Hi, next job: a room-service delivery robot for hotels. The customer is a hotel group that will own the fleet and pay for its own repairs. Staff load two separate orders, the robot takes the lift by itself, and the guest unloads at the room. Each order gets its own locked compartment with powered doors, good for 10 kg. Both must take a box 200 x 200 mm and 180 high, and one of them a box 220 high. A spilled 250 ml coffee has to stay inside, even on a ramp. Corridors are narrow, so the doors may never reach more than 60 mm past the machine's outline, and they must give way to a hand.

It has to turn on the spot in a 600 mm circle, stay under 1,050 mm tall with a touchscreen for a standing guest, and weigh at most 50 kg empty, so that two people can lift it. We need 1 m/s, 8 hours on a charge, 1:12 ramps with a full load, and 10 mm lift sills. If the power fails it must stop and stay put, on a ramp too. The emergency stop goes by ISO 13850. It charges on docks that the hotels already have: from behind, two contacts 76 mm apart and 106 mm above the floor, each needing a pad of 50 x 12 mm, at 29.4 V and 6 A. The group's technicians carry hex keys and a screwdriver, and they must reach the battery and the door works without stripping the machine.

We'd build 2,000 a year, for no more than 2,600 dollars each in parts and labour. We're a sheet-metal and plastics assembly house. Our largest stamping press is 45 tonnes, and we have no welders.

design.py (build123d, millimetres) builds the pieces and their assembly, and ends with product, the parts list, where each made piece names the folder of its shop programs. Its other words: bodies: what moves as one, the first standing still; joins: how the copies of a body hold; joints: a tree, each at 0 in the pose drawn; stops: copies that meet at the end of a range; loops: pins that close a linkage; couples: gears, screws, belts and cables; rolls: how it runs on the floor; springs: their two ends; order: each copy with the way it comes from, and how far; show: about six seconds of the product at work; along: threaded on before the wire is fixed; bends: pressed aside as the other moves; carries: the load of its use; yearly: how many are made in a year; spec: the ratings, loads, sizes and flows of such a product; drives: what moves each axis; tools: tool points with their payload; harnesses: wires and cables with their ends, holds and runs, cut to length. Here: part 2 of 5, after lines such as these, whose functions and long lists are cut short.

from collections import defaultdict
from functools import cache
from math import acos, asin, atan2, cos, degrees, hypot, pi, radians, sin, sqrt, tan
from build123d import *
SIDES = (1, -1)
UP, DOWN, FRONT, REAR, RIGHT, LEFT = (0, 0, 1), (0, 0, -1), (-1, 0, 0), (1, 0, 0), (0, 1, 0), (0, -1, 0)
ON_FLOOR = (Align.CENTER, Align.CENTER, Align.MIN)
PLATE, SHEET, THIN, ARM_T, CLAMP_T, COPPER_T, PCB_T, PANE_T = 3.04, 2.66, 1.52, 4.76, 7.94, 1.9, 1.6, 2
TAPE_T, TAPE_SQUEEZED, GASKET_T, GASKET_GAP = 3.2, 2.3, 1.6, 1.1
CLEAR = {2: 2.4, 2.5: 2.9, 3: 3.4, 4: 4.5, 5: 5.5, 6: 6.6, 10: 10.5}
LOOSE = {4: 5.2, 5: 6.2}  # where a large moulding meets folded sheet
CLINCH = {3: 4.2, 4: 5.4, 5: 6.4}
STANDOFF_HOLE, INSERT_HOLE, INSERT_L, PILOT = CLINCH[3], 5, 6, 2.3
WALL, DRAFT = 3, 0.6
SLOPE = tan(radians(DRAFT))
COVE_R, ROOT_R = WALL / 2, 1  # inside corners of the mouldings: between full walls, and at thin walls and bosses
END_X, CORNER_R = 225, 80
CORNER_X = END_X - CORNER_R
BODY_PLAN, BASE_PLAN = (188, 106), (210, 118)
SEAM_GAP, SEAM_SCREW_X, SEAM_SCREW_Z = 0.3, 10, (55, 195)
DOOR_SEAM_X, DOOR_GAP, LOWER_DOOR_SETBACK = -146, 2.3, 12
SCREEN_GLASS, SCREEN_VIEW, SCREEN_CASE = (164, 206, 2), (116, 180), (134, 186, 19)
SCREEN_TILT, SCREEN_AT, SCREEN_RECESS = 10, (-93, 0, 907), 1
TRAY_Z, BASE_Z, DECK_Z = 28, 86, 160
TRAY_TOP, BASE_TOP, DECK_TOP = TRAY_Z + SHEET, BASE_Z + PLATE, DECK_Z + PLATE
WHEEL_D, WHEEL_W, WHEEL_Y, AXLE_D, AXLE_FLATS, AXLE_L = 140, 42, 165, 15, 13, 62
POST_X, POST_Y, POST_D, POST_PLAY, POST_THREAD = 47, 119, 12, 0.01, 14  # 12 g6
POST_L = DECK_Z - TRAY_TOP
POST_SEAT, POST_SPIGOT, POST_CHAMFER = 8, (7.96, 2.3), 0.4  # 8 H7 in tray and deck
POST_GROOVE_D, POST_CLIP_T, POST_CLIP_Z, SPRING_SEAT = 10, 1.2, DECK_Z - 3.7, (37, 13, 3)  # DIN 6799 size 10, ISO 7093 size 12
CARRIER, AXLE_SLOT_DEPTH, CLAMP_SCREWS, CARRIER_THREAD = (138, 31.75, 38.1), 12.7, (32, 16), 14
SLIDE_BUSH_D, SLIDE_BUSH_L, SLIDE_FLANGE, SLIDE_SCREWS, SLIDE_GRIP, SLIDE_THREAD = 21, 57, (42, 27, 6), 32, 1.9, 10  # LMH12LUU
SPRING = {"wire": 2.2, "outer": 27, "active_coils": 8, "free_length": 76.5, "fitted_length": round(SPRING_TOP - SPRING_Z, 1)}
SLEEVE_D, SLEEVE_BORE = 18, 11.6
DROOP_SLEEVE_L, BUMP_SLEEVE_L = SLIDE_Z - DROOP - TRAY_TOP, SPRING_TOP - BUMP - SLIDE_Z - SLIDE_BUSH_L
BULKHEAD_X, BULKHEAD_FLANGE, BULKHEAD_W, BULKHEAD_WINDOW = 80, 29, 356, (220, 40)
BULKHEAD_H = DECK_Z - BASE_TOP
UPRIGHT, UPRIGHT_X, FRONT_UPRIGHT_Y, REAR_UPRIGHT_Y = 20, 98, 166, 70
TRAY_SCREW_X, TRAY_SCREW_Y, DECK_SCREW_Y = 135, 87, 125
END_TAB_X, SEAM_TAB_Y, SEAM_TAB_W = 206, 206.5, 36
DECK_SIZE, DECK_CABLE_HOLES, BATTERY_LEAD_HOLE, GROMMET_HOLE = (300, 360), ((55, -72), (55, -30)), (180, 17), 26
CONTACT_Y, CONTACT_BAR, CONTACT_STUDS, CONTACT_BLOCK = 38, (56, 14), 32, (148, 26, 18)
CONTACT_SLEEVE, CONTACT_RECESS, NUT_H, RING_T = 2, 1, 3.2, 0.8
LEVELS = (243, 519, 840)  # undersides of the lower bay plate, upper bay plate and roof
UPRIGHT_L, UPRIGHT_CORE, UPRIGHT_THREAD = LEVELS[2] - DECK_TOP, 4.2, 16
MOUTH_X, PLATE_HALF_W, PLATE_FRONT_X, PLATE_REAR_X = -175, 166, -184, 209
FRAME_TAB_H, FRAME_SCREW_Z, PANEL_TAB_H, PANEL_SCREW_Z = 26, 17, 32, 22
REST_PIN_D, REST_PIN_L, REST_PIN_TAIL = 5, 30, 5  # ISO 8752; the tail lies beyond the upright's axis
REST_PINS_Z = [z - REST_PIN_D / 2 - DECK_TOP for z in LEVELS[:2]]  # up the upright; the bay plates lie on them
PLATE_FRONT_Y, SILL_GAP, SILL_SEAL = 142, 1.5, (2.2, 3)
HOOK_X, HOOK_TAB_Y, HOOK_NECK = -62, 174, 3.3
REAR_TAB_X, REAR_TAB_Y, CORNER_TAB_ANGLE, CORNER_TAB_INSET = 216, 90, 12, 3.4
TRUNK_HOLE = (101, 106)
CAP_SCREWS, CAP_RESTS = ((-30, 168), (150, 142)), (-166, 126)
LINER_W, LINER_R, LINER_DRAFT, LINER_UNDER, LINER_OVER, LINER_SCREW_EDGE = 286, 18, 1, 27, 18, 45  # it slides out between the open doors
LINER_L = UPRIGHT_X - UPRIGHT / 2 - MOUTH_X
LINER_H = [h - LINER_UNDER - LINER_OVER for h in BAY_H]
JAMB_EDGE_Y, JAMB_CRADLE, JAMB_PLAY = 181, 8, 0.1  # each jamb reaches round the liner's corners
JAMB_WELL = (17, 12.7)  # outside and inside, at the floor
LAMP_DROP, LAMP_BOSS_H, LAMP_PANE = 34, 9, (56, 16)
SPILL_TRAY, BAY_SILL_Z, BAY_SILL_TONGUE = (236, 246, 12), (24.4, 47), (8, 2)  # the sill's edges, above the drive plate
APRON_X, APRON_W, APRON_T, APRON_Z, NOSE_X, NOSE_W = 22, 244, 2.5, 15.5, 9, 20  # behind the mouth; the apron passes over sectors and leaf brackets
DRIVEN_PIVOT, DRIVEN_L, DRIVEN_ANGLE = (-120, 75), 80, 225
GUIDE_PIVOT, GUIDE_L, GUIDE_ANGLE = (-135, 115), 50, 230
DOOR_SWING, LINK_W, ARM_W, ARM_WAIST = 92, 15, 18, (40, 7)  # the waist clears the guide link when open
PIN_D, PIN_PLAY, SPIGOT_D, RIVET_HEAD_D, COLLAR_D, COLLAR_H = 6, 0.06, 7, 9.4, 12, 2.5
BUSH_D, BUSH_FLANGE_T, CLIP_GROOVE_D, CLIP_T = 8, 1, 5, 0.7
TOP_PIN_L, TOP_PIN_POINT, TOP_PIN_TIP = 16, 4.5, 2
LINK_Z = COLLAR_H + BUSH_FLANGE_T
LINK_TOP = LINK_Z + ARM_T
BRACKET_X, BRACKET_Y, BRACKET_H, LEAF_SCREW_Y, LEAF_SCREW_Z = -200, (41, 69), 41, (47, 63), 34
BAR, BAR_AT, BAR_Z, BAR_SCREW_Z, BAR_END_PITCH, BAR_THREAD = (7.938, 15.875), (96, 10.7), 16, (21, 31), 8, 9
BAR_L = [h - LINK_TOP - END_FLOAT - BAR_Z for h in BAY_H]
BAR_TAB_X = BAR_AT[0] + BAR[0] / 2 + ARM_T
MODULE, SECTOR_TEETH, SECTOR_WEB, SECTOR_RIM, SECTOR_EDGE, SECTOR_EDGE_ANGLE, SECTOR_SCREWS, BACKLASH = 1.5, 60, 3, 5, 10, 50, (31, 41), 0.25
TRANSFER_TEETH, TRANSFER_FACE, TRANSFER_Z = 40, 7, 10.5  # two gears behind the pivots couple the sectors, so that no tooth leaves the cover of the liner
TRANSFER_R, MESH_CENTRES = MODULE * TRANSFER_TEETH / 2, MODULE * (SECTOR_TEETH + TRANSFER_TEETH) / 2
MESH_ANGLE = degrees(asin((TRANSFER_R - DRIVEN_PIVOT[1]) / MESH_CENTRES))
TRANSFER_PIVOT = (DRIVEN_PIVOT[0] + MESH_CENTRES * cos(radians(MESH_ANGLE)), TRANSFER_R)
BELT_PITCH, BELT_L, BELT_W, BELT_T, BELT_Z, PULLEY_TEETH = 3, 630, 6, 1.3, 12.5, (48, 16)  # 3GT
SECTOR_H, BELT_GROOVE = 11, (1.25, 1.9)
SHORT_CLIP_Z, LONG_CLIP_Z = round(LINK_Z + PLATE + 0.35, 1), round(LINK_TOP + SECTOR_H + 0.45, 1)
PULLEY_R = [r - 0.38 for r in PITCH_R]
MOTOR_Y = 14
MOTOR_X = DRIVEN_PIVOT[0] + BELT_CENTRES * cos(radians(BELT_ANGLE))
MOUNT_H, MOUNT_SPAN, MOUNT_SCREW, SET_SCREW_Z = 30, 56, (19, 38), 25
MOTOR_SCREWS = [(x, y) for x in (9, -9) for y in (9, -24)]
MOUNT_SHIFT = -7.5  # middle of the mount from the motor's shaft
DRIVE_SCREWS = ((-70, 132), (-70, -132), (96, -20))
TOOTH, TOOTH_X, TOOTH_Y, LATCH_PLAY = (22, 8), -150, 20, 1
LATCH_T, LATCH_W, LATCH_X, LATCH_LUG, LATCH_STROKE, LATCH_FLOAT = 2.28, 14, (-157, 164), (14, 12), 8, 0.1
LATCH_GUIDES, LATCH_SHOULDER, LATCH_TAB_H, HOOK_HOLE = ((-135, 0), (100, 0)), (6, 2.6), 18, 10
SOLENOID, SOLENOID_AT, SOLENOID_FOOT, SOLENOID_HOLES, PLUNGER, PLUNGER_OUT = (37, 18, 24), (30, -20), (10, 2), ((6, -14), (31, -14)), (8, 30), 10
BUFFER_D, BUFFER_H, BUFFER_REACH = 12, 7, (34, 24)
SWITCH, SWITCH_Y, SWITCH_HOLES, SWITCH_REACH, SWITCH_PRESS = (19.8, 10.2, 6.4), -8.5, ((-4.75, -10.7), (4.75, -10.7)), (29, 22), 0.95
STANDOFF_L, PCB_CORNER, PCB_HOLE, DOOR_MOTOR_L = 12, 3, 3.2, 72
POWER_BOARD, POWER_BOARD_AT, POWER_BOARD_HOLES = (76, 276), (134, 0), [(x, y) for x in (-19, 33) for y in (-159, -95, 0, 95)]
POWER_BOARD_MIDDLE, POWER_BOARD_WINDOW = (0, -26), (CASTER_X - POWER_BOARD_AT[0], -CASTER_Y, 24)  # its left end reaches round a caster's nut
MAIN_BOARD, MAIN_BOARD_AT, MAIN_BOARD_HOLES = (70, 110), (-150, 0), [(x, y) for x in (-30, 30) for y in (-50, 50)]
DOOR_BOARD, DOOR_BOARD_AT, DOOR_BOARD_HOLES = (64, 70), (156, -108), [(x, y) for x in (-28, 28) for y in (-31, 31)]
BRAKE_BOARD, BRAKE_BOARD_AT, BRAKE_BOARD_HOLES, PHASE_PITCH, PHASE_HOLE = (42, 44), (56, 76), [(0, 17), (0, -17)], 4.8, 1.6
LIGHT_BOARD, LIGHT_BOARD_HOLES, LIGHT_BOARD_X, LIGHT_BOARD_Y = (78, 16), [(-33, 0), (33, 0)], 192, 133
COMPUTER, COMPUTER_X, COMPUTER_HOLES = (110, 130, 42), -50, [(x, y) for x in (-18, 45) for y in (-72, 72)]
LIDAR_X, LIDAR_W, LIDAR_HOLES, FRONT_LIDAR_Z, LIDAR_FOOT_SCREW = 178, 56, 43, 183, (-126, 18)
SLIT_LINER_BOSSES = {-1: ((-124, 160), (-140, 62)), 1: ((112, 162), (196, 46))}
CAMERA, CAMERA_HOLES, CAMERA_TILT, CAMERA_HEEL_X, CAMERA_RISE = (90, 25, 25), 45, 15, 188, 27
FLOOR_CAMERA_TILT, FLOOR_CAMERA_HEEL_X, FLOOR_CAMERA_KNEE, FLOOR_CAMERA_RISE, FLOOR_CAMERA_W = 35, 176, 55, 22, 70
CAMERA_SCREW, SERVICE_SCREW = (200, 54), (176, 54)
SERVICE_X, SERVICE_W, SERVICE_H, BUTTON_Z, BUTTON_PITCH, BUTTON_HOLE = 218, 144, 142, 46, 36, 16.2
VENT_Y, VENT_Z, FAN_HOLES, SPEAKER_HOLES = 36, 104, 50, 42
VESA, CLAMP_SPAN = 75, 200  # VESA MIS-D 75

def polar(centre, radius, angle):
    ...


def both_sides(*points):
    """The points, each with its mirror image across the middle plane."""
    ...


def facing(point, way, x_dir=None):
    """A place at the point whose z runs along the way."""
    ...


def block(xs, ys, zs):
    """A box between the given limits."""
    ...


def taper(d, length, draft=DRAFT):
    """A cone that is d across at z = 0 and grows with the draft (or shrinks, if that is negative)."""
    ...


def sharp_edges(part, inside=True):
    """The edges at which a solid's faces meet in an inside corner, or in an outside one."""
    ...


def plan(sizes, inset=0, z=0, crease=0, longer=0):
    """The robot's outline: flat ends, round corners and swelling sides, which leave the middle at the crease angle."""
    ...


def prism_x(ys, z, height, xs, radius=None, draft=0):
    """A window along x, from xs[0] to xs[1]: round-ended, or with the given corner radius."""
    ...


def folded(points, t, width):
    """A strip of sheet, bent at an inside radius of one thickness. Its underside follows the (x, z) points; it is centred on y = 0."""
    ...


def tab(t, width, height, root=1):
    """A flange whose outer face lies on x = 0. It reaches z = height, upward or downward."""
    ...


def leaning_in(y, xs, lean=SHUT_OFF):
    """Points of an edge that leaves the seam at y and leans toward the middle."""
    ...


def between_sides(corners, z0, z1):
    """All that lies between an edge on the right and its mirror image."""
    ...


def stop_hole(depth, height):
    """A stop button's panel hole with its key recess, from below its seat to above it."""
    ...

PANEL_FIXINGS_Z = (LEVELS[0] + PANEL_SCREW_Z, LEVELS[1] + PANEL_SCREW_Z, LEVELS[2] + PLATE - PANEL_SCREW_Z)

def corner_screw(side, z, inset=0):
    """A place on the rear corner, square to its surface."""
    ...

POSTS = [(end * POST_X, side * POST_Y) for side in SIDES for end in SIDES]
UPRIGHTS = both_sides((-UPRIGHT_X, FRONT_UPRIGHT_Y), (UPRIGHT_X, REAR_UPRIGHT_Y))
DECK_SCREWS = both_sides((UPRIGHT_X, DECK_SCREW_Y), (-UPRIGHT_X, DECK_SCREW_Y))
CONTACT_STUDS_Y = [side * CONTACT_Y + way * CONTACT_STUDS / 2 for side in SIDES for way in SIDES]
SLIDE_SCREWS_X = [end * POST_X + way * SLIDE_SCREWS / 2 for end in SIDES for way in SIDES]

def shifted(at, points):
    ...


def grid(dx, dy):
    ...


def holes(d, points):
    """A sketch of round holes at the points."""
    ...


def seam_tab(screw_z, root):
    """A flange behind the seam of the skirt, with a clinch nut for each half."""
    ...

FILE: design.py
def make_bulkhead():
    """A channel between base plate and deck. It lies on its web; the flange at +x is the upper one."""
    half, reach = BULKHEAD_H / 2, UPRIGHT_X - BULKHEAD_X
    with BuildPart() as channel:
        add(folded([(-half, BULKHEAD_FLANGE), (-half, 0), (half, 0), (half, BULKHEAD_FLANGE)], SHEET, BULKHEAD_W))
        with BuildSketch():
            RectangleRounded(*BULKHEAD_WINDOW[::-1], 10)
        extrude(amount=SHEET, mode=Mode.SUBTRACT)
        with BuildSketch(Plane.YZ.offset(-half)):
            add(holes(CLEAR[5], [(side * y, reach) for y in (TRAY_SCREW_Y, FRONT_UPRIGHT_Y) for side in SIDES]))
        extrude(amount=SHEET, mode=Mode.SUBTRACT)
        with BuildSketch(Plane.YZ.offset(half - SHEET)):  # deck screws; room for a driver and for the uprights' screws
            add(holes(CLINCH[5], [(side * DECK_SCREW_Y, reach) for side in SIDES]))
            add(holes(11, [(side * FRONT_UPRIGHT_Y, reach) for side in SIDES]))
            with Locations(*[(side * (TRAY_SCREW_Y + REAR_UPRIGHT_Y) / 2, reach) for side in SIDES]):
                SlotCenterToCenter(TRAY_SCREW_Y - REAR_UPRIGHT_Y, 11)
        extrude(amount=SHEET, mode=Mode.SUBTRACT)
    return channel.part


def make_deck():
    with BuildPart() as deck:
        with BuildSketch():
            RectangleRounded(*DECK_SIZE, 20)
            with Locations((LIDAR_X - 15, 0)):
                RectangleRounded(90, 110, 10)
            add(holes(POST_SEAT, POSTS), mode=Mode.SUBTRACT)
            add(holes(CLEAR[5], UPRIGHTS + DECK_SCREWS), mode=Mode.SUBTRACT)
            add(holes(CLEAR[3], both_sides(*SLIT_LINER_BOSSES[1], *SLIT_LINER_BOSSES[-1])), mode=Mode.SUBTRACT)
            add(holes(3.1, shifted((LIDAR_X, 0), grid(LIDAR_HOLES, LIDAR_HOLES))), mode=Mode.SUBTRACT)
            add(holes(CLINCH[4], shifted((COMPUTER_X, 0), COMPUTER_HOLES) + both_sides(LIDAR_FOOT_SCREW)), mode=Mode.SUBTRACT)
            add(holes(GROMMET_HOLE, DECK_CABLE_HOLES), mode=Mode.SUBTRACT)
        extrude(amount=PLATE)
        with Locations(*[Pos(0, side * SEAM_TAB_Y) * Rot(0, 0, side * 90) for side in SIDES]):
            add(seam_tab(SEAM_SCREW_Z[1] - DECK_Z, SEAM_TAB_Y - DECK_SIZE[1] / 2))
    return deck.part


def make_wheel_carrier():
    with BuildPart() as carrier:
        Box(*CARRIER, align=ON_FLOOR)
        with GridLocations(2 * POST_X, 0, 2, 1):
            Hole(SLIDE_BUSH_D / 2)  # 21 H7
        chamfer(carrier.edges().filter_by(GeomType.CIRCLE), 0.5)
        Box(AXLE_D + 0.2, CARRIER[1], AXLE_SLOT_DEPTH, align=ON_FLOOR, mode=Mode.SUBTRACT)  # shallower than the flats, so that the clamp squeezes
        with Locations(*[facing((x, y, 0), DOWN) for x, y in grid(*CLAMP_SCREWS)]):
            Hole(6 / 2, CARRIER_THREAD)
            Hole(5 / 2, CARRIER_THREAD + 3)
        with Locations(*[facing((x, 0, 0), DOWN) for x in SLIDE_SCREWS_X]):
            Hole(4 / 2, SLIDE_THREAD)
            Hole(3.3 / 2, SLIDE_THREAD + 2)
    return carrier.part


def make_axle_clamp():
    with BuildPart() as clamp:
        with BuildSketch():
            RectangleRounded(CLAMP_SCREWS[0] + 18, CLAMP_SCREWS[1] + 17, 5)
            add(holes(CLEAR[6], grid(*CLAMP_SCREWS)), mode=Mode.SUBTRACT)
        extrude(amount=CLAMP_T)
    return clamp.part


def make_suspension_post():
    """z = 0 is its lower shoulder. The spigots set its pitch in tray and deck; the groove holds the spring's seat."""
    r, spigot, reach = (POST_D - POST_PLAY) / 2, POST_SPIGOT[0] / 2, POST_SPIGOT[1]
    foot = [(0, -reach), (spigot - POST_CHAMFER, -reach), (spigot, POST_CHAMFER - reach), (spigot, 0), (r - POST_CHAMFER, 0), (r, POST_CHAMFER)]
    with BuildPart() as post:
        with BuildSketch(Plane.XZ):
            Polygon(*foot, *[(x, POST_L - z) for x, z in foot[::-1]], align=None)
            with Locations((POST_GROOVE_D / 2, POST_CLIP_Z + POST_CLIP_T - TRAY_TOP)):
                Rectangle(POST_D, POST_CLIP_T + 0.1, align=(Align.MIN, Align.MAX), mode=Mode.SUBTRACT)
        revolve(axis=Axis.Z)
        with Locations(facing((0, 0, -reach), DOWN), facing((0, 0, POST_L + reach), UP)):
            Hole(5 / 2, POST_THREAD)
            Hole(4.2 / 2, POST_THREAD + 3)
    return post.part


def tube(outer, bore, length):
    with BuildPart() as sleeve:
        Cylinder(outer / 2, length, align=ON_FLOOR)
        Hole(bore / 2)
    return sleeve.part


def make_suspension_spring():
    return tube(SPRING["outer"], SPRING["outer"] - 2 * SPRING["wire"], SPRING["fitted_length"])


def make_droop_sleeve():
    return tube(SLEEVE_D, SLEEVE_BORE, DROOP_SLEEVE_L)


def make_bump_sleeve():
    return tube(SLEEVE_D, SLEEVE_BORE, BUMP_SLEEVE_L)


def make_contact_block():
    """An insulating box on the base plate's rear flange; z runs outward. Its four sleeves reach into the flange's holes."""
    length, width, depth = CONTACT_BLOCK
    with BuildPart() as box:
        with BuildSketch():
            RectangleRounded(length, width, 5)
        extrude(amount=depth, taper=1)
        with BuildSketch():
            RectangleRounded(length - 4, width - 4, 3)
        extrude(amount=depth - WALL, taper=1, mode=Mode.SUBTRACT)
        with BuildSketch(Plane.XY.offset(depth)):
            with GridLocations(2 * CONTACT_Y, 0, 2, 1):
                RectangleRounded(CONTACT_BAR[0] + 0.6, CONTACT_BAR[1] + 0.6, 3.3)
        extrude(amount=-CONTACT_RECESS, mode=Mode.SUBTRACT)
        with Locations(*[(x, 0, -CONTACT_SLEEVE) for x in CONTACT_STUDS_Y]):
            add(taper(9, depth))
            add(taper(CLEAR[4] + 0.4, depth + 2 * CONTACT_SLEEVE, -DRAFT), mode=Mode.SUBTRACT)
        with GridLocations(2 * CONTACT_Y, 0, 2, 1):
            add(taper(6, depth - 2))
            add(taper(PILOT, depth - WALL, -DRAFT), mode=Mode.SUBTRACT)
        fillet([e for e in sharp_edges(box.part).group_by(Axis.Z)[0] if e.geom_type == GeomType.LINE or e.radius > PILOT], ROOT_R)
    return box.part


def make_contact_bar():
    with BuildPart() as bar:
        with BuildSketch():
            RectangleRounded(*CONTACT_BAR, 3)
            with GridLocations(CONTACT_STUDS, 0, 2, 1):
                Circle(4 / 2, mode=Mode.SUBTRACT)
        extrude(amount=COPPER_T)
    return bar.part


def make_lidar_bracket():
    """Lifts the front lidar over the stop button. x runs forward from its screws."""
    lidar, rise = LIDAR_X + LIDAR_FOOT_SCREW[0], FRONT_LIDAR_Z - DECK_TOP - THIN
    with BuildPart() as bracket:
        add(folded([(-9, 0), (16, 0), (16, rise), (lidar + LIDAR_W / 2, rise)], THIN, LIDAR_W))
        with Locations(*both_sides((0, LIDAR_FOOT_SCREW[1]))):
            Hole(CLEAR[4] / 2)
        with Locations(*shifted((lidar, 0), grid(LIDAR_HOLES, LIDAR_HOLES))):
            Hole(CLEAR[2.5] / 2)
    return bracket.part


# ---------------------------------------------------------------- upper frame and bays


def upright_outline():
    """A 20 x 20 profile with four 6 mm slots."""
    half = [(3.9, 2.8), (6.6, 5.5), (8.2, 5.5), (8.2, 3.1), (10, 3.1), (10, 9.4)]
    face = [(x, -y) for x, y in half[::-1]] + half
    return [(x * c - y * s, x * s + y * c) for c, s in ((1, 0), (0, 1), (-1, 0), (0, -1)) for x, y in face]


def make_upright():
    with BuildPart() as profile:
        with BuildSketch():
            Polygon(*upright_outline(), align=None)
            Circle(UPRIGHT_CORE / 2, mode=Mode.SUBTRACT)
        extrude(amount=UPRIGHT_L)
        with Locations(facing((0, 0, 0), DOWN), facing((0, 0, UPRIGHT_L), UP)):
            Hole(5 / 2, UPRIGHT_THREAD)
        with Locations(*[facing((0, 0, z), REAR) for z in REST_PINS_Z]):
            Hole(REST_PIN_D / 2)
    return profile.part


def panel_nuts(z):
    """Where the clinch nuts for the rear and side panels sit, on the inside of a plate's tabs."""
    rear = [facing((REAR_TAB_X - PLATE, side * REAR_TAB_Y, z), FRONT) for side in SIDES]
    return rear + [corner_screw(side, z, CORNER_TAB_INSET + PLATE) * Rot(180, 0, 0) for side in SIDES]


def plate_nuts(level):
    """The clinch nuts in the face of a bay plate or the roof."""
    return [*(DRIVE_SCREWS if level < 2 else []), *both_sides(SERVICE_SCREW if level == 1 else CAMERA_SCREW)]


def frame_screws(z):
    """Where the screws bear that hold a bay plate to the uprights."""
    front = [facing((-UPRIGHT_X, side * (FRONT_UPRIGHT_Y - UPRIGHT / 2 - PLATE), z), (0, -side, 0), UP) for side in SIDES]
    return front + [facing((UPRIGHT_X + UPRIGHT / 2 + PLATE, side * REAR_UPRIGHT_Y, z), REAR, UP) for side in SIDES]


def level_plate(level):
    """The lower (0) or upper (1) bay plate, or the roof (2), whose tabs point down."""
    roof, screw_z = level == 2, PANEL_FIXINGS_Z[level] - LEVELS[level]
    tab_h = PLATE - PANEL_TAB_H if roof else PANEL_TAB_H
    root = 2 * PLATE + 2
    with BuildPart() as plate:
        with BuildSketch() as outline:
            half = [(PLATE_FRONT_X, PLATE_FRONT_Y), (-152, PLATE_HALF_W), (PLATE_REAR_X, PLATE_HALF_W)]
            Polygon(*[(x, -y) for x, y in half], *half[::-1], align=None)
            fillet(outline.vertices().group_by(Axis.X)[-1], 60)
            if level == 1:  # reaches the shut leaves, and so parts the two bays
                add(plan(BODY_PLAN, LOWER_DOOR_SETBACK + 2) & Pos(DOOR_SEAM_X - END_X / 2, 0) * Rectangle(END_X, 2 * PLATE_HALF_W, mode=Mode.PRIVATE))
            if roof:
                with Locations(*both_sides((CAP_SCREWS[0][0], PLATE_HALF_W), (-UPRIGHT_X, PLATE_HALF_W))):
                    RectangleRounded(24, 22, 5)
                add(holes(CLEAR[5], UPRIGHTS), mode=Mode.SUBTRACT)
                add(holes(LOOSE[4], both_sides(*CAP_SCREWS)), mode=Mode.SUBTRACT)
            else:
                with Locations(*both_sides((-UPRIGHT_X, FRONT_UPRIGHT_Y))):
                    RectangleRounded(UPRIGHT + 8, UPRIGHT + 2 * root, 1.5, mode=Mode.SUBTRACT)
                with Locations(*both_sides((UPRIGHT_X, REAR_UPRIGHT_Y))):
                    RectangleRounded(UPRIGHT + 2 * root, UPRIGHT + 8, 1.5, mode=Mode.SUBTRACT)
                add(holes(STANDOFF_HOLE, shifted(DOOR_BOARD_AT, DOOR_BOARD_HOLES)), mode=Mode.SUBTRACT)
                add(holes(10, MOUNT_SCREWS), mode=Mode.SUBTRACT)
                add(holes(CLEAR[4], SWITCH_SCREWS + BUFFERS + SOLENOID_SCREWS), mode=Mode.SUBTRACT)
                add(holes(CLEAR[5], LATCH_GUIDES), mode=Mode.SUBTRACT)
            add(holes(CLINCH[4], plate_nuts(level)), mode=Mode.SUBTRACT)
            add(holes(GROMMET_HOLE, both_sides(TRUNK_HOLE)), mode=Mode.SUBTRACT)
        extrude(amount=PLATE)
        if level > 0:
            with Locations(*[(x, y, PLATE) for x, y in both_sides(DRIVEN_PIVOT, GUIDE_PIVOT)]):
                CounterSinkHole(SPIGOT_D / 2, RIVET_HEAD_D / 2, PLATE, 90)
        for side in SIDES:
            with Locations(Pos(HOOK_X, side * HOOK_TAB_Y) * Rot(0, 0, side * 90)):
                add(tab(PLATE, 24, tab_h, root=3))
            with BuildSketch(Plane.XZ.offset(-side * HOOK_TAB_Y)):  # the side panel's stud slides in from the rear
                with Locations((HOOK_X + 10, screw_z)):
                    SlotCenterToCenter(21, 7.4)
            extrude(amount=PLATE, both=True, mode=Mode.SUBTRACT)
            with Locations((REAR_TAB_X, side * REAR_TAB_Y)):
                add(tab(PLATE, 18, tab_h))
            with Locations(Pos(CORNER_X, side * BODY_PLAN[1]) * Rot(0, 0, side * CORNER_TAB_ANGLE) * Pos(CORNER_R - CORNER_TAB_INSET, 0)):
                add(tab(PLATE, 16, tab_h, root=9))
        with Locations(*panel_nuts(screw_z)):
            Hole(CLINCH[4] / 2, PLATE + 1)
        if not roof:
            for side in SIDES:
                front = Pos(-UPRIGHT_X, side * (FRONT_UPRIGHT_Y - UPRIGHT / 2)) * Rot(0, 0, side * 90)
                with Locations(front, Pos(UPRIGHT_X + UPRIGHT / 2, side * REAR_UPRIGHT_Y) * Rot(0, 0, 180)):
                    add(tab(PLATE, UPRIGHT, FRAME_TAB_H, root=2))
            with Locations(*frame_screws(FRAME_SCREW_Z)):
                Hole(CLEAR[5] / 2, PLATE)
    return plate.part


def make_lower_bay_plate():
    return level_plate(0)


def make_upper_bay_plate():
    return level_plate(1)


def make_roof_plate():
    return level_plate(2)


def liner_tub(bay, inset):
    """A bay from its mouth at x = 0 to its back, about its middle height."""
    with BuildPart() as tub:
        with BuildSketch(Plane.YZ):
            RectangleRounded(LINER_W - 2 * inset, LINER_H[bay] - 2 * inset, LINER_R - inset)
        extrude(amount=LINER_L + 10, taper=LINER_DRAFT)
        split(bisect_by=Plane.YZ.offset(LINER_L - inset), keep=Keep.BOTTOM)
        fillet(tub.edges().group_by(Axis.X)[-1], 10 - inset)
    return tub.part


def liner_screws(bay):
    return [facing((LINER_L - WALL, y, z), FRONT, UP) for y, z in grid(2 * REAR_UPRIGHT_Y, LINER_H[bay] - 2 * LINER_SCREW_EDGE)]


def liner(bay):
    lamp_z = LINER_H[bay] / 2 - LAMP_DROP
    with BuildPart() as box:
        add(liner_tub(bay, 0))
        fillet(box.edges().group_by(Axis.X)[0], ROOT_R)  # seats in the round corner of the sill
        add(liner_tub(bay, WALL), mode=Mode.SUBTRACT)
        with Locations(*liner_screws(bay)):
            Hole(LOOSE[5] / 2, WALL)
        add(prism_x((4 - LAMP_PANE[0] / 2, LAMP_PANE[0] / 2 - 4), lamp_z, LAMP_PANE[1] - 7, (LINER_L - WALL, LINER_L)), mode=Mode.SUBTRACT)
        with Locations(*[facing((LINER_L + LAMP_BOSS_H, y, lamp_z), FRONT) for y, _ in LIGHT_BOARD_HOLES]):
            add(taper(6, LAMP_BOSS_H))
            add(taper(PILOT, LAMP_BOSS_H, -DRAFT), mode=Mode.SUBTRACT)
        with Locations(facing((LINER_L, 0, 0), REAR)):  # stub of the sprue
            add(taper(5, LAMP_BOSS_H, 1.3))
    return box.part


def make_lower_liner():
    return liner(0)


def make_upper_liner():
    return liner(1)


def jamb_wells(bay):
    """The floors of the two screw wells that reach back to the front upright."""
    x = -UPRIGHT_X - UPRIGHT / 2 - MOUTH_X - WALL
    return [facing((x, FRONT_UPRIGHT_Y, way * (LINER_H[bay] / 2 - LINER_SCREW_EDGE)), FRONT, UP) for way in SIDES]


def jamb_line(depth, inner=LINER_W / 2 - JAMB_CRADLE, outer=JAMB_EDGE_Y):
    """The line of a jamb from the liner's mouth to the side panel, at a depth behind its face."""
    run = DOOR_SEAM_X - MOUTH_X
    return [(SEAM_GAP + depth, inner), (SEAM_GAP + depth, LINER_W / 2 + 2 - depth / 2), (run + depth, 170 - depth / 2), (run + depth, outer)]


def behind_jamb(bay, depth):
    face = jamb_line(depth, 0, END_X)
    with BuildPart() as room:
        with BuildSketch():
            Polygon((LINER_L, 0), (LINER_L, END_X), *face[::-1], align=None)
        extrude(amount=LINER_H[bay], both=True)
    return room.part


def jamb(bay):
    """Closes the gap between liner and side panel, and cradles the liner's mouth. The right one; turned over, it is the left one."""
    with BuildPart() as wells:
        with Locations(*jamb_wells(bay)):
            with Locations((0, 0, -WALL)):
                add(taper(JAMB_WELL[0], 70, 1))
        fillet(wells.edges().group_by(Axis.X)[-1], ROOT_R)
        add(behind_jamb(bay, 1), mode=Mode.INTERSECT)
    with BuildPart() as trim:
        with BuildSketch() as section:
            Polygon(*jamb_line(WALL), *jamb_line(0)[::-1], align=None)
            for corner, radius in ((jamb_line(WALL)[1], WALL), (jamb_line(0)[2], COVE_R), (jamb_line(WALL)[2], COVE_R + WALL)):
                fillet(section.vertices().sort_by_distance(corner)[0], radius)
        extrude(amount=LINER_H[bay] / 2, both=True)
        add(wells.part)
        fillet(sharp_edges(trim.part), COVE_R)
        add(prism_x((-LINER_W / 2 - JAMB_PLAY, LINER_W / 2 + JAMB_PLAY), 0, LINER_H[bay] + 2 * JAMB_PLAY, (0, LINER_L), LINER_R + JAMB_PLAY), mode=Mode.SUBTRACT)
        with Locations(*jamb_wells(bay)):
            add(taper(JAMB_WELL[1], 70, 1), mode=Mode.SUBTRACT)
            fillet(sharp_edges(trim.part).group_by(Axis.X)[-1], ROOT_R)
            Hole(LOOSE[5] / 2, WALL)
    return trim.part


def make_lower_jamb():
    return jamb(0)


def make_upper_jamb():
    return jamb(1)


def apron_width(z1):
    """All that lies between the ends of a sill's apron, which lean as shut-offs."""
    return between_sides(leaning_in(APRON_W / 2, (-WALL, 2 * APRON_X)), -50, z1)

def make_bay_sill():
    """Bonded over the edge of a liner's floor at x = 0; z = 0 is the drive plate. It keeps goods and spills in, and its apron hangs before the door gear."""
    depth, thick = BAY_SILL_TONGUE
    with BuildPart() as tongue:
        for inset, draft, mode in ((WALL + 0.1, LINER_DRAFT, Mode.ADD), (WALL + 0.1 + thick, -LINER_DRAFT, Mode.SUBTRACT)):
            with BuildSketch(Plane.YZ):
                with Locations((0, LINER_UNDER + LINER_H[0] / 2)):
                    RectangleRounded(LINER_W - 2 * inset, LINER_H[0] - 2 * inset, LINER_R - inset)
            extrude(amount=depth, taper=draft, mode=mode)
        split(bisect_by=Plane(Pos(0, 0, BAY_SILL_Z[1] - 1) * Rot(0, 5, 0)), keep=Keep.BOTTOM)
    with BuildPart() as apron:
        under, back = BAY_SILL_Z[0], APRON_X + APRON_T
        with BuildSketch(Plane.XZ):
            Polygon((0, under), (APRON_X, under - APRON_X * SLOPE), (APRON_X, APRON_Z), (back, APRON_Z), (back, under + APRON_T - back * SLOPE), (0, under + APRON_T), align=None)
        extrude(amount=APRON_W / 2, both=True)
        fillet(sharp_edges(apron.part), COVE_R)
        add(apron_width(BAY_SILL_Z[1]), mode=Mode.INTERSECT)
        add(block((APRON_X - 2 * COVE_R, back), (-NOSE_W / 2 - 1, NOSE_W / 2 + 1), (0, under - APRON_X * SLOPE)), mode=Mode.SUBTRACT)  # passes the drive plate's nose
    with BuildPart() as sill:
        add(prism_x((-LINER_W / 2, LINER_W / 2), sum(BAY_SILL_Z) / 2, BAY_SILL_Z[1] - BAY_SILL_Z[0], (-WALL, 0), 3))
        fillet(sill.edges().group_by(Axis.X)[0], 2)
        add(tongue.part)
        basin = Pos(0, 0, LINER_UNDER + LINER_H[0] / 2) * liner_tub(0, WALL + thick / 2)
        fillet([e for e in sharp_edges(sill.part) if e.length > WALL and basin.is_inside(e @ 0.5)], ROOT_R)
        add(apron.part)
        fillet(sharp_edges(sill.part).filter_by(Axis.Y).sort_by_distance((0, 0, under + APRON_T))[0], ROOT_R)
    return sill.part


def spill_dish(inset):
    with BuildPart() as dish:
        with BuildSketch(Plane.XY.offset(SPILL_TRAY[2])):
            RectangleRounded(SPILL_TRAY[0] - 2 * inset, SPILL_TRAY[1] - 2 * inset, 20 - inset)
        extrude(amount=-2 * SPILL_TRAY[2], taper=8)
        split(bisect_by=Plane.XY.offset(inset))
        fillet(dish.edges().group_by(Axis.Z)[0], 5 - inset)
    return dish.part


def make_spill_tray():
    with BuildPart() as tray:
        add(spill_dish(0))
        add(spill_dish(2.2), mode=Mode.SUBTRACT)
    return tray.part


CAMERA_SEAT = Rot(0, 90 - CAMERA_TILT, 0) * Pos(-CAMERA_RISE, 0, THIN) * Rot(0, 0, 90)  # on its bracket; z is the line of sight


def make_camera_bracket():
    foot = CAMERA_SCREW[0] - CAMERA_HEEL_X
    with BuildPart() as bracket:
        add(folded([polar((0, 0), CAMERA_RISE + 10, 90 + CAMERA_TILT), (0, 0), (foot + 8, 0)], THIN, 2 * CAMERA_SCREW[1] + 16))
        with Locations(*both_sides((foot, CAMERA_SCREW[1], THIN))):
            Hole(CLEAR[4] / 2, THIN)
        with Locations(*[CAMERA_SEAT * Pos(side * CAMERA_HOLES / 2, 0) for side in SIDES]):
            Hole(CLEAR[3] / 2, THIN + 1)
    return bracket.part


FLOOR_CAMERA_SEAT = Pos(0, 0, FLOOR_CAMERA_KNEE) * Rot(0, 90 + FLOOR_CAMERA_TILT, 0) * Pos(-FLOOR_CAMERA_RISE, 0, THIN) * Rot(0, 0, 90)
HOOK_HOLE_Z = PLATE + SOLENOID[2] / 2  # above a bay plate, in line with the eye of the latch's tail


def make_floor_camera_bracket():
    """Leans the lower camera toward the floor."""
    foot, knee = CAMERA_SCREW[0] - FLOOR_CAMERA_HEEL_X, (0, FLOOR_CAMERA_KNEE)
    with BuildPart() as bracket:
        add(folded([polar(knee, FLOOR_CAMERA_RISE + 10, 90 - FLOOR_CAMERA_TILT), knee, (0, 0), (foot, 0)], THIN, FLOOR_CAMERA_W))
        with BuildSketch():
            with Locations((foot, 0)):
                RectangleRounded(16, 2 * CAMERA_SCREW[1] + 16, 3)
            add(holes(CLEAR[4], both_sides((foot, CAMERA_SCREW[1]))), mode=Mode.SUBTRACT)
        extrude(amount=THIN)
        with Locations(*[FLOOR_CAMERA_SEAT * Pos(side * CAMERA_HOLES / 2, 0) for side in SIDES]):
            Hole(CLEAR[3] / 2, THIN + 1)
        with Locations(facing((0, 0, HOOK_HOLE_Z), FRONT)):
            Hole(HOOK_HOLE / 2, THIN)
    return bracket.part


SERVICE_FACE = Plane(origin=(SERVICE_X - SERVICE_SCREW[0], 0, 0), x_dir=(0, 1, 0), z_dir=REAR)
KEY_SEAT = facing((SERVICE_FACE.origin.X, 0, BUTTON_Z), REAR, UP)


def make_service_panel():
    """Carries power button and release key, the service port, the fan and the speaker. x runs rearward from its screws."""
    with BuildPart() as panel:
        add(folded([(-9, 0), (SERVICE_FACE.origin.X, 0), (SERVICE_FACE.origin.X, SERVICE_H)], THIN, SERVICE_W))
        with BuildSketch(SERVICE_FACE):
            add(holes(BUTTON_HOLE, [(side * BUTTON_PITCH, BUTTON_Z) for side in SIDES]))
            add(holes(HOOK_HOLE, [(0, HOOK_HOLE_Z)]))
            for y, opening, pitch in ((-VENT_Y, 57, FAN_HOLES), (VENT_Y, 46, SPEAKER_HOLES)):
                add(holes(opening, [(y, VENT_Z)]))
                add(holes(CLINCH[3], shifted((y, VENT_Z), grid(pitch, pitch))))
        extrude(amount=-THIN, mode=Mode.SUBTRACT)
        add(KEY_SEAT * stop_hole(THIN, 0), mode=Mode.SUBTRACT)
        with Locations(*both_sides((0, SERVICE_SCREW[1], THIN))):
            Hole(CLEAR[4] / 2, THIN)
    return panel.part


def make_screen_clamp():
    """Screwed to the back of the screen; its legs bear on the underside of the cap."""
    height = SCREEN_RECESS - GASKET_GAP + SCREEN_CASE[2] + THIN - WALL * cos(radians(SCREEN_TILT))
    with BuildPart() as clamp:
        add(folded([(-CLAMP_SPAN / 2, height), (-CLAMP_SPAN / 2, 0), (CLAMP_SPAN / 2, 0), (CLAMP_SPAN / 2, height)], THIN, VESA + 20))
        with BuildSketch():
            add(holes(CLEAR[4], grid(VESA, VESA)))
            RectangleRounded(2 * VESA, VESA - 25, 10)
        extrude(amount=THIN, mode=Mode.SUBTRACT)
    return clamp.part


# ---------------------------------------------------------------- door drive

DRIVEN_PIN = polar(DRIVEN_PIVOT, DRIVEN_L, DRIVEN_ANGLE)
GUIDE_PIN = polar(GUIDE_PIVOT, GUIDE_L, GUIDE_ANGLE)
MOUNT_SCREWS = [(MOTOR_X - MOUNT_SCREW[0], MOTOR_Y + MOUNT_SHIFT + side * MOUNT_SCREW[1]) for side in SIDES]


def guide_angle(swing):
    """The guide link's angle when the driven link has swung so far."""
    x, y = polar(DRIVEN_PIVOT, DRIVEN_L, DRIVEN_ANGLE - swing)
    dx, dy = x - GUIDE_PIVOT[0], y - GUIDE_PIVOT[1]
    span, reach = hypot(GUIDE_PIN[0] - DRIVEN_PIN[0], GUIDE_PIN[1] - DRIVEN_PIN[1]), hypot(dx, dy)
    return degrees(atan2(dy, dx) - acos((GUIDE_L**2 + reach**2 - span**2) / (2 * GUIDE_L * reach)))


GUIDE_OPEN = guide_angle(DOOR_SWING)
GUIDE_SWING = round((GUIDE_ANGLE - GUIDE_OPEN) % 360, 1)
# Buffers meet the right sector when shut and the right guide link when open; switches do the same on the left.
BUFFERS = [
    Pos(DRIVEN_PIVOT) * Rot(0, 0, SECTOR_EDGE_ANGLE) * Pos(BUFFER_REACH[0], SECTOR_EDGE + BUFFER_D / 2),
    Pos(GUIDE_PIVOT) * Rot(0, 0, GUIDE_OPEN) * Pos(BUFFER_REACH[1], -(LINK_W + BUFFER_D) / 2),
]
SWITCHES = [
    Pos(DRIVEN_PIVOT[0], -DRIVEN_PIVOT[1]) * Rot(0, 0, -SECTOR_EDGE_ANGLE) * Pos(SWITCH_REACH[0], SWITCH_PRESS - SECTOR_EDGE),
    Pos(GUIDE_PIVOT[0], -GUIDE_PIVOT[1]) * Rot(0, 0, 180 - GUIDE_OPEN) * Pos(-SWITCH_REACH[1], SWITCH_PRESS - LINK_W / 2),
]
SWITCH_SCREWS = [switch * Pos(p) for switch in SWITCHES for p in SWITCH_HOLES]
SOLENOID_SCREWS = shifted(SOLENOID_AT, SOLENOID_HOLES)
LATCH_EAR = (SOLENOID_AT[0] - PLUNGER_OUT, SOLENOID_AT[1], SOLENOID[2] / 2 - LATCH_FLOAT)


def liner_floor(x):
    """The height of a liner's drafted underside above its drive plate."""
    return LINER_UNDER + (x - MOUTH_X) * tan(radians(LINER_DRAFT))


def make_drive_plate():
    """Carries a bay's pivots, latch and motor. Its upturned rail props the liner's floor, and its nose the sill."""
    with BuildPart() as plate:
        with BuildSketch():
            with Locations((-100, 0)):
                RectangleRounded(96, 294, 8)
                RectangleRounded(56, 100, 10, mode=Mode.SUBTRACT)
            with Locations((49, MOTOR_Y + MOUNT_SHIFT)):
                RectangleRounded(222, 94, 8)
                with Locations((-35, 12)):
                    RectangleRounded(120, 30, 10, mode=Mode.SUBTRACT)
            add(holes(CLEAR[4], DRIVE_SCREWS), mode=Mode.SUBTRACT)
            add(holes(CLINCH[4], MOUNT_SCREWS), mode=Mode.SUBTRACT)
            add(holes(4, LATCH_GUIDES), mode=Mode.SUBTRACT)
            add(holes(3, BUFFERS + SOLENOID_SCREWS), mode=Mode.SUBTRACT)
            add(holes(2, SWITCH_SCREWS), mode=Mode.SUBTRACT)
        extrude(amount=PLATE)
        with Locations(*[facing((x, y, 0), DOWN) for x, y in both_sides(DRIVEN_PIVOT, GUIDE_PIVOT, TRANSFER_PIVOT)]):
            CounterSinkHole(SPIGOT_D / 2, RIVET_HEAD_D / 2, PLATE, 90)
        with Locations(Pos(20, -48) * Rot(0, 0, -90)):
            add(tab(PLATE, 94, 2 * LINER_UNDER, root=2))
        with Locations(Pos(MOUTH_X + NOSE_X, 0) * Rot(0, 0, 180)):
            add(tab(PLATE, NOSE_W, PLATE + BAY_SILL_Z[0] - APRON_X * SLOPE, root=13))
        split(bisect_by=Plane(Pos(0, 0, PLATE + liner_floor(0)) * Rot(0, -LINER_DRAFT, 0)), keep=Keep.BOTTOM)
    return plate.part


def make_motor_mount():
    """A bridge over the small pulley; its slots tension the belt."""
    half = [(MOUNT_SPAN / 2, MOUNT_H - THIN), (MOUNT_SPAN / 2, 0), (MOUNT_SCREW[1] + 8, 0)]
    with BuildPart() as mount:
        with Locations((0, 6)):
            add(folded([*[(-x, z) for x, z in half[::-1]], *half], THIN, 44))
        with BuildSketch():
            with Locations(*[(side * MOUNT_SCREW[1], MOUNT_SCREW[0]) for side in SIDES]):
                SlotCenterToCenter(6, CLEAR[4], rotation=90)
            add(holes(10, [(-MOUNT_SHIFT, 0)]))
            add(holes(CLEAR[3], [(y - MOUNT_SHIFT, x) for x, y in MOTOR_SCREWS]))
        extrude(amount=MOUNT_H, mode=Mode.SUBTRACT)
    return mount.part


def make_latch_slide():
    """Drawn locked. The solenoid draws it rearward by its ear, and so does a hook in its tail; the teeth of closing doors push it back."""
    (front, rear), lug_y, bend = LATCH_X, TOOTH_Y + LATCH_PLAY + LATCH_T, 2 * LATCH_T + 1
    half = [(front, lug_y - bend), (front + LATCH_LUG[0] + 2, lug_y - bend), (front + 3 * LATCH_LUG[0], LATCH_W / 2), (rear - bend, LATCH_W / 2)]
    ear_x, ear_y, eye_z = LATCH_EAR
    with BuildPart() as slide:
        with BuildSketch():
            Polygon(*[(x, -y) for x, y in half], *half[::-1], align=None)
            with Locations((ear_x - bend, 0)):
                Rectangle(LATCH_W, LATCH_W / 2 - ear_y, align=Align.MAX)
            with Locations(*shifted((-LATCH_STROKE / 2, 0), LATCH_GUIDES)):
                SlotOverall(LATCH_STROKE + LATCH_SHOULDER[0], LATCH_SHOULDER[0] + 0.3, mode=Mode.SUBTRACT)
        extrude(amount=LATCH_T)
        with Locations(*[Pos(front + LATCH_LUG[0] / 2, side * lug_y) * Rot(0, 0, side * 90) for side in SIDES]):
            add(tab(LATCH_T, *LATCH_LUG))
        for x, y, eye in ((ear_x, ear_y, CLEAR[3]), (rear, 0, CLEAR[4])):
            with Locations((x, y)):
                add(tab(LATCH_T, LATCH_W, LATCH_TAB_H))
            with Locations(facing((x, y, eye_z), REAR)):
                Hole(eye / 2, LATCH_T)
    return slide.part


def make_guide_link():
    with BuildPart() as link:
        with BuildSketch():
            with Locations((GUIDE_L / 2, 0)):
                SlotCenterToCenter(GUIDE_L, LINK_W)
            add(holes(BUSH_D, [(0, 0), (GUIDE_L, 0)]), mode=Mode.SUBTRACT)  # 8 H7
        extrude(amount=PLATE)
    return link.part


def arm_outline(side, end):
    """A driven or top link along x. Beyond the leaf's pin it steps aside to the tie bar, toward the way that it opens."""
    near, far = (BAR_AT[1] + way * (ARM_W / 2 - 1) for way in (-1, 1))
    corners = [(0, -ARM_W / 2), (DRIVEN_L + 4, -ARM_W / 2), (DRIVEN_L + 13, near), (end, near), (end, far), (DRIVEN_L + 6, far), (DRIVEN_L - 12, ARM_W / 2), ARM_WAIST, (0, ARM_W / 2)]
    with BuildSketch() as outline:
        Polygon(*[(x, -side * y) for x, y in corners][::-side], align=None)
        fillet([v for v in outline.vertices() if ARM_WAIST[0] + 1 < v.X < end - 1], 3)
        Circle(ARM_W / 2)
        add(holes(BUSH_D, [(0, 0), (DRIVEN_L, 0)]), mode=Mode.SUBTRACT)  # 8 H7
    return outline.sketch


def bar_screws(side):
    """Where the screws bear that hold a tie bar to its driven link, from the link's pivot on the drive plate."""
    return [facing((BAR_TAB_X, -side * BAR_AT[1], z), REAR) for z in BAR_SCREW_Z]


def bar_end_screws(side):
    return [(BAR_AT[0], way * BAR_END_PITCH / 2 - side * BAR_AT[1]) for way in SIDES]


def driven_link(side):
    shut = Pos(DRIVEN_PIVOT[0], side * DRIVEN_PIVOT[1]) * Rot(0, 0, side * DRIVEN_ANGLE)
    with BuildPart() as link:
        with BuildSketch():
            add(arm_outline(side, BAR_TAB_X - 2 * ARM_T))
            with Locations(shut.inverse() * Pos(TOOTH_X - TOOTH[0] / 2, side * (TOOTH_Y - TOOTH[1] / 2))):
                RectangleRounded(*TOOTH, 1.5)
            add(holes(3, [(x, 0) for x in SECTOR_SCREWS]), mode=Mode.SUBTRACT)
        extrude(amount=ARM_T)
        with Locations((BAR_TAB_X, -side * BAR_AT[1])):
            add(tab(ARM_T, ARM_W - 2, BAR_SCREW_Z[1] + 8 - LINK_Z))
        with Locations(*[Pos(0, 0, -LINK_Z) * screw for screw in bar_screws(side)]):
            Hole(CLEAR[4] / 2, ARM_T)
    return link.part


def make_right_driven_link():
    return driven_link(1)


def make_left_driven_link():
    return driven_link(-1)


def make_top_link():
    """The right one; turned over, it is the left one."""
    with BuildPart() as link:
        with BuildSketch():
            add(arm_outline(1, BAR_AT[0]))
            with Locations((BAR_AT[0], -BAR_AT[1])):
                SlotCenterToCenter(BAR_END_PITCH, 14, rotation=90)
            add(holes(CLEAR[4], bar_end_screws(1)), mode=Mode.SUBTRACT)
        extrude(amount=ARM_T)
    return link.part


def tie_bar(bay):
    """Joins a leaf's driven link and top link into one stiff arm."""
    with BuildPart() as bar:
        Box(*BAR, BAR_L[bay], align=ON_FLOOR)
        with Locations(*[facing((BAR[0] / 2, 0, z - BAR_Z), REAR) for z in BAR_SCREW_Z]):
            Hole(4 / 2)
        with Locations(*both_sides((0, BAR_END_PITCH / 2, BAR_L[bay]))):
            Hole(4 / 2, BAR_THREAD)
            Hole(3.3 / 2, BAR_THREAD + 2)
    return bar.part


def make_lower_tie_bar():
    return tie_bar(0)


def make_upper_tie_bar():
    return tie_bar(1)


def leaf_bracket(side):
    """x runs rearward from the face that the leaf is screwed to. The screws stand clear of the bay's floor and ceiling."""
    (x1, y1), (x2, y2) = ((x - BRACKET_X, y) for x, y in (DRIVEN_PIN, GUIDE_PIN))
    root, edge = 2 * PLATE + 2, 1.5 * SPIGOT_D
    corners = [(root, BRACKET_Y[0]), (x1 - edge, BRACKET_Y[0]), (x1 - edge, y1 - edge), (x1 + edge, y1 - edge), (x2 + edge + 1.5, y2 + edge), (x2 - 4, y2 + edge), (root, BRACKET_Y[1])]
    with BuildPart() as bracket:
        with BuildSketch() as outline:
            Polygon(*[(x, side * y) for x, y in corners][::side], align=None)
            fillet(outline.vertices().sort_by_distance((x1 - edge, side * BRACKET_Y[0]))[0], 4)
            fillet([v for v in outline.vertices() if not y1 < abs(v.Y) < y2], 10)
        extrude(amount=PLATE)
        with Locations((x1, side * y1, PLATE), (x2, side * y2, PLATE)):
            CounterSinkHole(SPIGOT_D / 2, RIVET_HEAD_D / 2, PLATE, 90)
        with Locations(Pos(0, side * sum(BRACKET_Y) / 2) * Rot(0, 0, 180)):
            add(tab(PLATE, BRACKET_Y[1] - BRACKET_Y[0], BRACKET_H, root=2))
        with Locations(*[facing((0, side * y, LEAF_SCREW_Z), FRONT) for y in LEAF_SCREW_Y]):
            Hole(LOOSE[4] / 2, PLATE)
    return bracket.part


def make_leaf_bracket_a():
    return leaf_bracket(1)


def make_leaf_bracket_b():
    return leaf_bracket(-1)


RIVETED_SPIGOT = [(0, -PLATE), (RIVET_HEAD_D / 2, -PLATE), (SPIGOT_D / 2, (RIVET_HEAD_D - SPIGOT_D) / 2 - PLATE), (SPIGOT_D / 2, 0)]


def pivot_pin_profile(clip_z, spigot):
    """(r, z) of a pivot pin without its groove; the collar seats on z = 0. A pin with no clip ends in a long point, which finds its bush."""
    journal = (PIN_D - PIN_PLAY) / 2
    end, point, tip = (clip_z + 2.3, 0.5, journal - 0.5) if clip_z else (TOP_PIN_L, TOP_PIN_POINT, TOP_PIN_TIP / 2)
    return [*spigot, (COLLAR_D / 2, 0), (COLLAR_D / 2, COLLAR_H), (journal, COLLAR_H), (journal, end - point), (tip, end), (0, end)]


def pivot_pin(clip_z, spigot=RIVETED_SPIGOT):
    with BuildPart() as pin:
        with BuildSketch(Plane.XZ):
            Polygon(*pivot_pin_profile(clip_z, spigot), align=None)
            if clip_z:
                with Locations((CLIP_GROOVE_D / 2, clip_z)):  # DIN 6799 size 5
                    Rectangle(PIN_D, CLIP_T + 0.05, align=Align.MIN, mode=Mode.SUBTRACT)
        revolve(axis=Axis.Z)
    return pin.part


def make_top_pin():
    return pivot_pin(None)


def make_pivot_pin():
    return pivot_pin(SHORT_CLIP_Z)


def make_sector_pin():
    return pivot_pin(LONG_CLIP_Z)


def teeth_line(teeth, first_tooth, count):
    """So many involute teeth of a gear, each with the gap before it."""
    pitch_r, step = MODULE * teeth / 2, 360 / teeth
    radii = (pitch_r - 1.25 * MODULE, pitch_r, pitch_r + MODULE)

    def involute(r):
        pressure = acos(min(pitch_r * cos(radians(20)) / r, 1))
        return tan(pressure) - pressure

    halves = [degrees((pi * MODULE - BACKLASH) / (4 * pitch_r) + involute(pitch_r) - involute(r)) for r in radii]
    with BuildLine(mode=Mode.PRIVATE) as line:
        for middle in (first_tooth + k * step for k in range(count)):
            rising, falling = ([polar((0, 0), r, middle + way * half) for r, half in zip(radii, halves)] for way in (-1, 1))
            Line(polar((0, 0), radii[0], middle - step + halves[0]), rising[0])
            ThreePointArc(*rising)
            Line(rising[2], falling[2])
            ThreePointArc(*falling[::-1])
    return Wire(line.edges())


def sector_outline(first_tooth):
    """The right sector when shut: teeth from the mesh round to the stop edge, and an arm over the link."""
    root_r, corner = MODULE * (SECTOR_TEETH / 2 - 1.25), polar((0, 0), SECTOR_EDGE, SECTOR_EDGE_ANGLE + 90)
    teeth = teeth_line(SECTOR_TEETH, first_tooth, round(DOOR_SWING * SECTOR_TEETH / 360) + 2)
    start, last = sorted((teeth @ 0, teeth @ 1), key=lambda point: point.Y)
    with BuildSketch() as outline:
        with BuildLine():
            add(teeth)
            Polyline(last, polar(corner, sqrt(root_r**2 - SECTOR_EDGE**2), SECTOR_EDGE_ANGLE), corner, (0, 0), polar((0, 0), SECTOR_SCREWS[1] + 5, DRIVEN_ANGLE), start)
        make_face()
        Circle(SECTOR_EDGE + 2)
        SlotCenterPoint(polar((0, 0), SECTOR_SCREWS[1] / 2, DRIVEN_ANGLE), (0, 0), LINK_W)
    return outline.sketch


def sector(first_tooth):
    """The web lies on the link at z = 0; the toothed rim and the stop edge hang below it."""
    rim_r = MODULE * (SECTOR_TEETH / 2 - 1.25) - 2.5
    with BuildPart() as gear:
        extrude(sector_outline(first_tooth), SECTOR_WEB, dir=UP)
        with BuildSketch():
            add(sector_outline(first_tooth))
            Circle(rim_r, mode=Mode.SUBTRACT)
            split(bisect_by=Plane.YZ)
            with Locations(Rot(0, 0, SECTOR_EDGE_ANGLE) * Pos(rim_r, SECTOR_EDGE)):
                Rectangle(24, 2.5, align=Align.MAX)
        extrude(amount=SECTOR_RIM, dir=DOWN)
        add(taper(PIN_D + 5.5, SECTOR_H, -1))
        fillet([e for e in sharp_edges(gear.part).filter_by(Plane.XY) if e.length > SECTOR_RIM], ROOT_R)
        Hole((PIN_D + 0.15) / 2)
        with Locations(*[polar((0, 0), r, DRIVEN_ANGLE) for r in SECTOR_SCREWS]):
            Hole(3.2 / 2)
    return gear.part


def make_drive_sector():
    """The right sector, with the 48-tooth pulley moulded on. The pulley's grooves run out round, below the belt."""
    depth, width = BELT_GROOVE
    with BuildPart() as groove:
        with BuildSketch(Plane.XY.offset(SECTOR_WEB + 0.3)):
            SlotOverall(4 * depth, width, align=(Align.MIN, Align.CENTER))
        extrude(amount=SECTOR_H)
        fillet(groove.edges().group_by(Axis.Z)[0], 0.8)
    with BuildPart() as gear:
        add(sector(MESH_ANGLE - 180 / SECTOR_TEETH))
        with BuildSketch():
            Circle(PULLEY_R[0] + 2)
            Circle(PIN_D, mode=Mode.SUBTRACT)
        extrude(amount=SECTOR_WEB)
        with BuildSketch(Plane.XY.offset(SECTOR_WEB)):
            Circle(PULLEY_R[0])
            Circle(PULLEY_R[0] - 3.4, mode=Mode.SUBTRACT)
        extrude(amount=SECTOR_H - SECTOR_WEB)
        fillet([e for e in sharp_edges(gear.part) if e.is_closed], ROOT_R)
        with PolarLocations(PULLEY_R[0] - depth, PULLEY_TEETH[0]):
            add(groove.part, mode=Mode.SUBTRACT)
        with BuildSketch(Plane.XY.offset(SECTOR_WEB)):
            with PolarLocations(12.5, 6):
                Rectangle(16, 2)
        extrude(amount=SECTOR_H - SECTOR_WEB - 2, taper=1)
    return gear.part


def make_idler_sector():
    with BuildPart() as gear:
        mirror(sector(MESH_ANGLE), about=Plane.XZ)
    return gear.part


def make_transfer_gear():
    """z = 0 is the drive plate; the hub stands on its pin's collar."""
    web = TRANSFER_Z - SECTOR_WEB
    with BuildPart() as gear:
        with BuildSketch(Plane.XY.offset(TRANSFER_Z)):
            make_face(teeth_line(TRANSFER_TEETH, 0, TRANSFER_TEETH).edges())
        extrude(amount=TRANSFER_FACE, dir=DOWN)
        add(facing((0, 0, web), DOWN) * taper(2 * (TRANSFER_R - 1.25 * MODULE - 2.5), web, 1), mode=Mode.SUBTRACT)
        add(turned((0, COLLAR_H), (5.3, COLLAR_H), (5.4, web), (5.4, TRANSFER_Z), (5.2, LINK_TOP + SECTOR_H), (0, LINK_TOP + SECTOR_H)))
        Hole((PIN_D + 0.15) / 2)
    return gear.part


def pulley_outline(which):
    with BuildSketch() as outline:
        Circle(PULLEY_R[which])
        with PolarLocations(PULLEY_R[which], PULLEY_TEETH[which]):
            SlotOverall(2 * BELT_GROOVE[0], BELT_GROOVE[1], mode=Mode.SUBTRACT)
    return outline.sketch


# ---------------------------------------------------------------- circuit boards


def board(size, mounting, middle=(0, 0)):
    with BuildPart() as pcb:
        with BuildSketch():
            with Locations(middle):
                RectangleRounded(*size, PCB_CORNER)
            add(holes(PCB_HOLE, mounting), mode=Mode.SUBTRACT)
        extrude(amount=PCB_T)
    return pcb.part


def make_power_board():
    with BuildPart() as pcb:
        add(board(POWER_BOARD, POWER_BOARD_HOLES, POWER_BOARD_MIDDLE))
        with Locations(POWER_BOARD_WINDOW[:2]):
            Hole(POWER_BOARD_WINDOW[2] / 2)
    return pcb.part


def make_main_board():
    return board(MAIN_BOARD, MAIN_BOARD_HOLES)


def make_door_board():
    return board(DOOR_BOARD, DOOR_BOARD_HOLES)


def make_brake_board():
    with BuildPart() as pcb:
        add(board(BRAKE_BOARD, BRAKE_BOARD_HOLES))
        with GridLocations(0, PHASE_PITCH, 1, 3):
            Hole(PHASE_HOLE / 2)
    return pcb.part


def make_light_board():
    return board(LIGHT_BOARD, LIGHT_BOARD_HOLES)


# ---------------------------------------------------------------- bought parts


def turned(*profile):
    """A round part from its (r, z) profile."""
    with BuildPart() as part:
        with BuildSketch(Plane.XZ):
            Polygon(*profile, align=None)
        revolve(axis=Axis.Z)
    return part.part


def screw(d, length, head_d, head_h, key, domed=False):
    with BuildPart() as part:
        rim = [(head_d / 2, 0.15 * head_h), (0.45 * head_d, 0.4 * head_h), (0.24 * head_d, head_h)] if domed else [(head_d / 2, head_h)]
        add(turned((0, -length), (d / 2, -length), (d / 2, 0), (head_d / 2, 0), *rim, (0, head_h)))
        with BuildSketch(Plane.XY.offset(head_h)):
            RegularPolygon(key / 2, 6, major_radius=False)
        extrude(amount=-0.55 * head_h, mode=Mode.SUBTRACT)
    return part.part


def button_screw(d, length):
    return screw(d, length, *{3: (5.7, 1.65, 2), 4: (7.6, 2.2, 2.5), 5: (9.5, 2.75, 3), 6: (10.5, 3.3, 4)}[d], domed=True)


def cap_screw(d, length):
    return screw(d, length, *{2: (3.8, 2, 1.5), 2.5: (4.5, 2.5, 2), 4: (7, 4, 3), 6: (10, 6, 5)}[d])


def make_post_screw():
    with BuildPart() as part:
        add(button_screw(5, 12))
        Cylinder(11.8 / 2, 1, align=ON_FLOOR)
    return part.part


def make_tapping_screw():
    return turned((0, -9.5), (0.3, -9.5), (1.45, -7.2), (1.45, 0), (2.75, 0), (2.75, 1.4), (1.8, 2.4), (0, 2.4))


def make_set_screw():
    return turned((0, -4), (1.5, -4), (1.5, 0), (0, 0))


def shoulder_screw(d, neck):
    return turned((0, -5), (2, -5), (2, 0), (d / 2, 0), (d / 2, neck), (5.5, neck), (5.5, neck + 2), (0, neck + 2))


def nut(d, flats, height):
    with BuildPart() as part:
        with BuildSketch():
            RegularPolygon(flats / 2, 6, major_radius=False)
            Circle(d / 2, mode=Mode.SUBTRACT)
        extrude(amount=height)
    return part.part


def make_caster_nut():
    with BuildPart() as part:
        add(nut(10, 16, 8.4))
        add(turned((5, 8.4), (7.5, 8.4), (6.4, 11.4), (5, 11.4)))
    return part.part


def clinch_nut(d):
    outer, height = {3: (6.3, 1.5), 4: (7.9, 2), 5: (8.7, 2)}[d]
    return flanged_bush(d, CLINCH[d], 0.9, outer, height)


def make_insert():
    return turned((2, -INSERT_L), (INSERT_HOLE / 2, -INSERT_L), (INSERT_HOLE / 2, 0), (2, 0))


def make_slot_nut():
    """z = 0 is the face of the profile, x runs along its slot. Its sprung ball bears on the slot's floor and keeps it at its height."""
    half = [(3.2, -4.9), (5, -3.2), (5, -1.8), (2.9, -1.8), (2.9, -0.7)]
    with BuildPart() as part:
        with BuildSketch(Plane.YZ.offset(-5)):
            Polygon(*half, *[(-y, z) for y, z in half[::-1]], align=None)
        extrude(amount=15, dir=REAR)
        Hole(5 / 2)
        with Locations((6.5, 0, -4.6)):
            Sphere(1.5)
    return part.part


def flanged_bush(bore, outer, length, flange_d, flange_t):
    """The flange stands on z = 0, the barrel hangs below."""
    return turned((bore / 2, -length), (outer / 2, -length), (outer / 2, 0), (flange_d / 2, 0), (flange_d / 2, flange_t), (bore / 2, flange_t))


def make_slide_bush():  # its ball tracks are left out
    """A long linear ball bushing; its oval flange stands on z = 0, the barrel hangs below."""
    with BuildPart() as bush:
        add(flanged_bush(POST_D + 0.03, SLIDE_BUSH_D - 0.02, SLIDE_BUSH_L - SLIDE_FLANGE[2], SLIDE_FLANGE[0], SLIDE_FLANGE[2]))
        Box(2 * SLIDE_FLANGE[0], SLIDE_FLANGE[1], 2 * SLIDE_BUSH_L, mode=Mode.INTERSECT)
        with Locations(*[(way * SLIDE_SCREWS / 2, 0, SLIDE_FLANGE[2]) for way in SIDES]):
            CounterBoreHole(CLEAR[4] / 2, 7.5 / 2, SLIDE_FLANGE[2] - SLIDE_GRIP)
    return bush.part


def retaining_clip(groove_d, outer, t):
    with BuildPart() as clip:
        with BuildSketch():
            Circle(outer / 2)
            Circle(groove_d / 2, mode=Mode.SUBTRACT)
            Rectangle(outer, 0.82 * groove_d, align=(Align.MIN, Align.CENTER), mode=Mode.SUBTRACT)
        extrude(amount=t)
    return clip.part
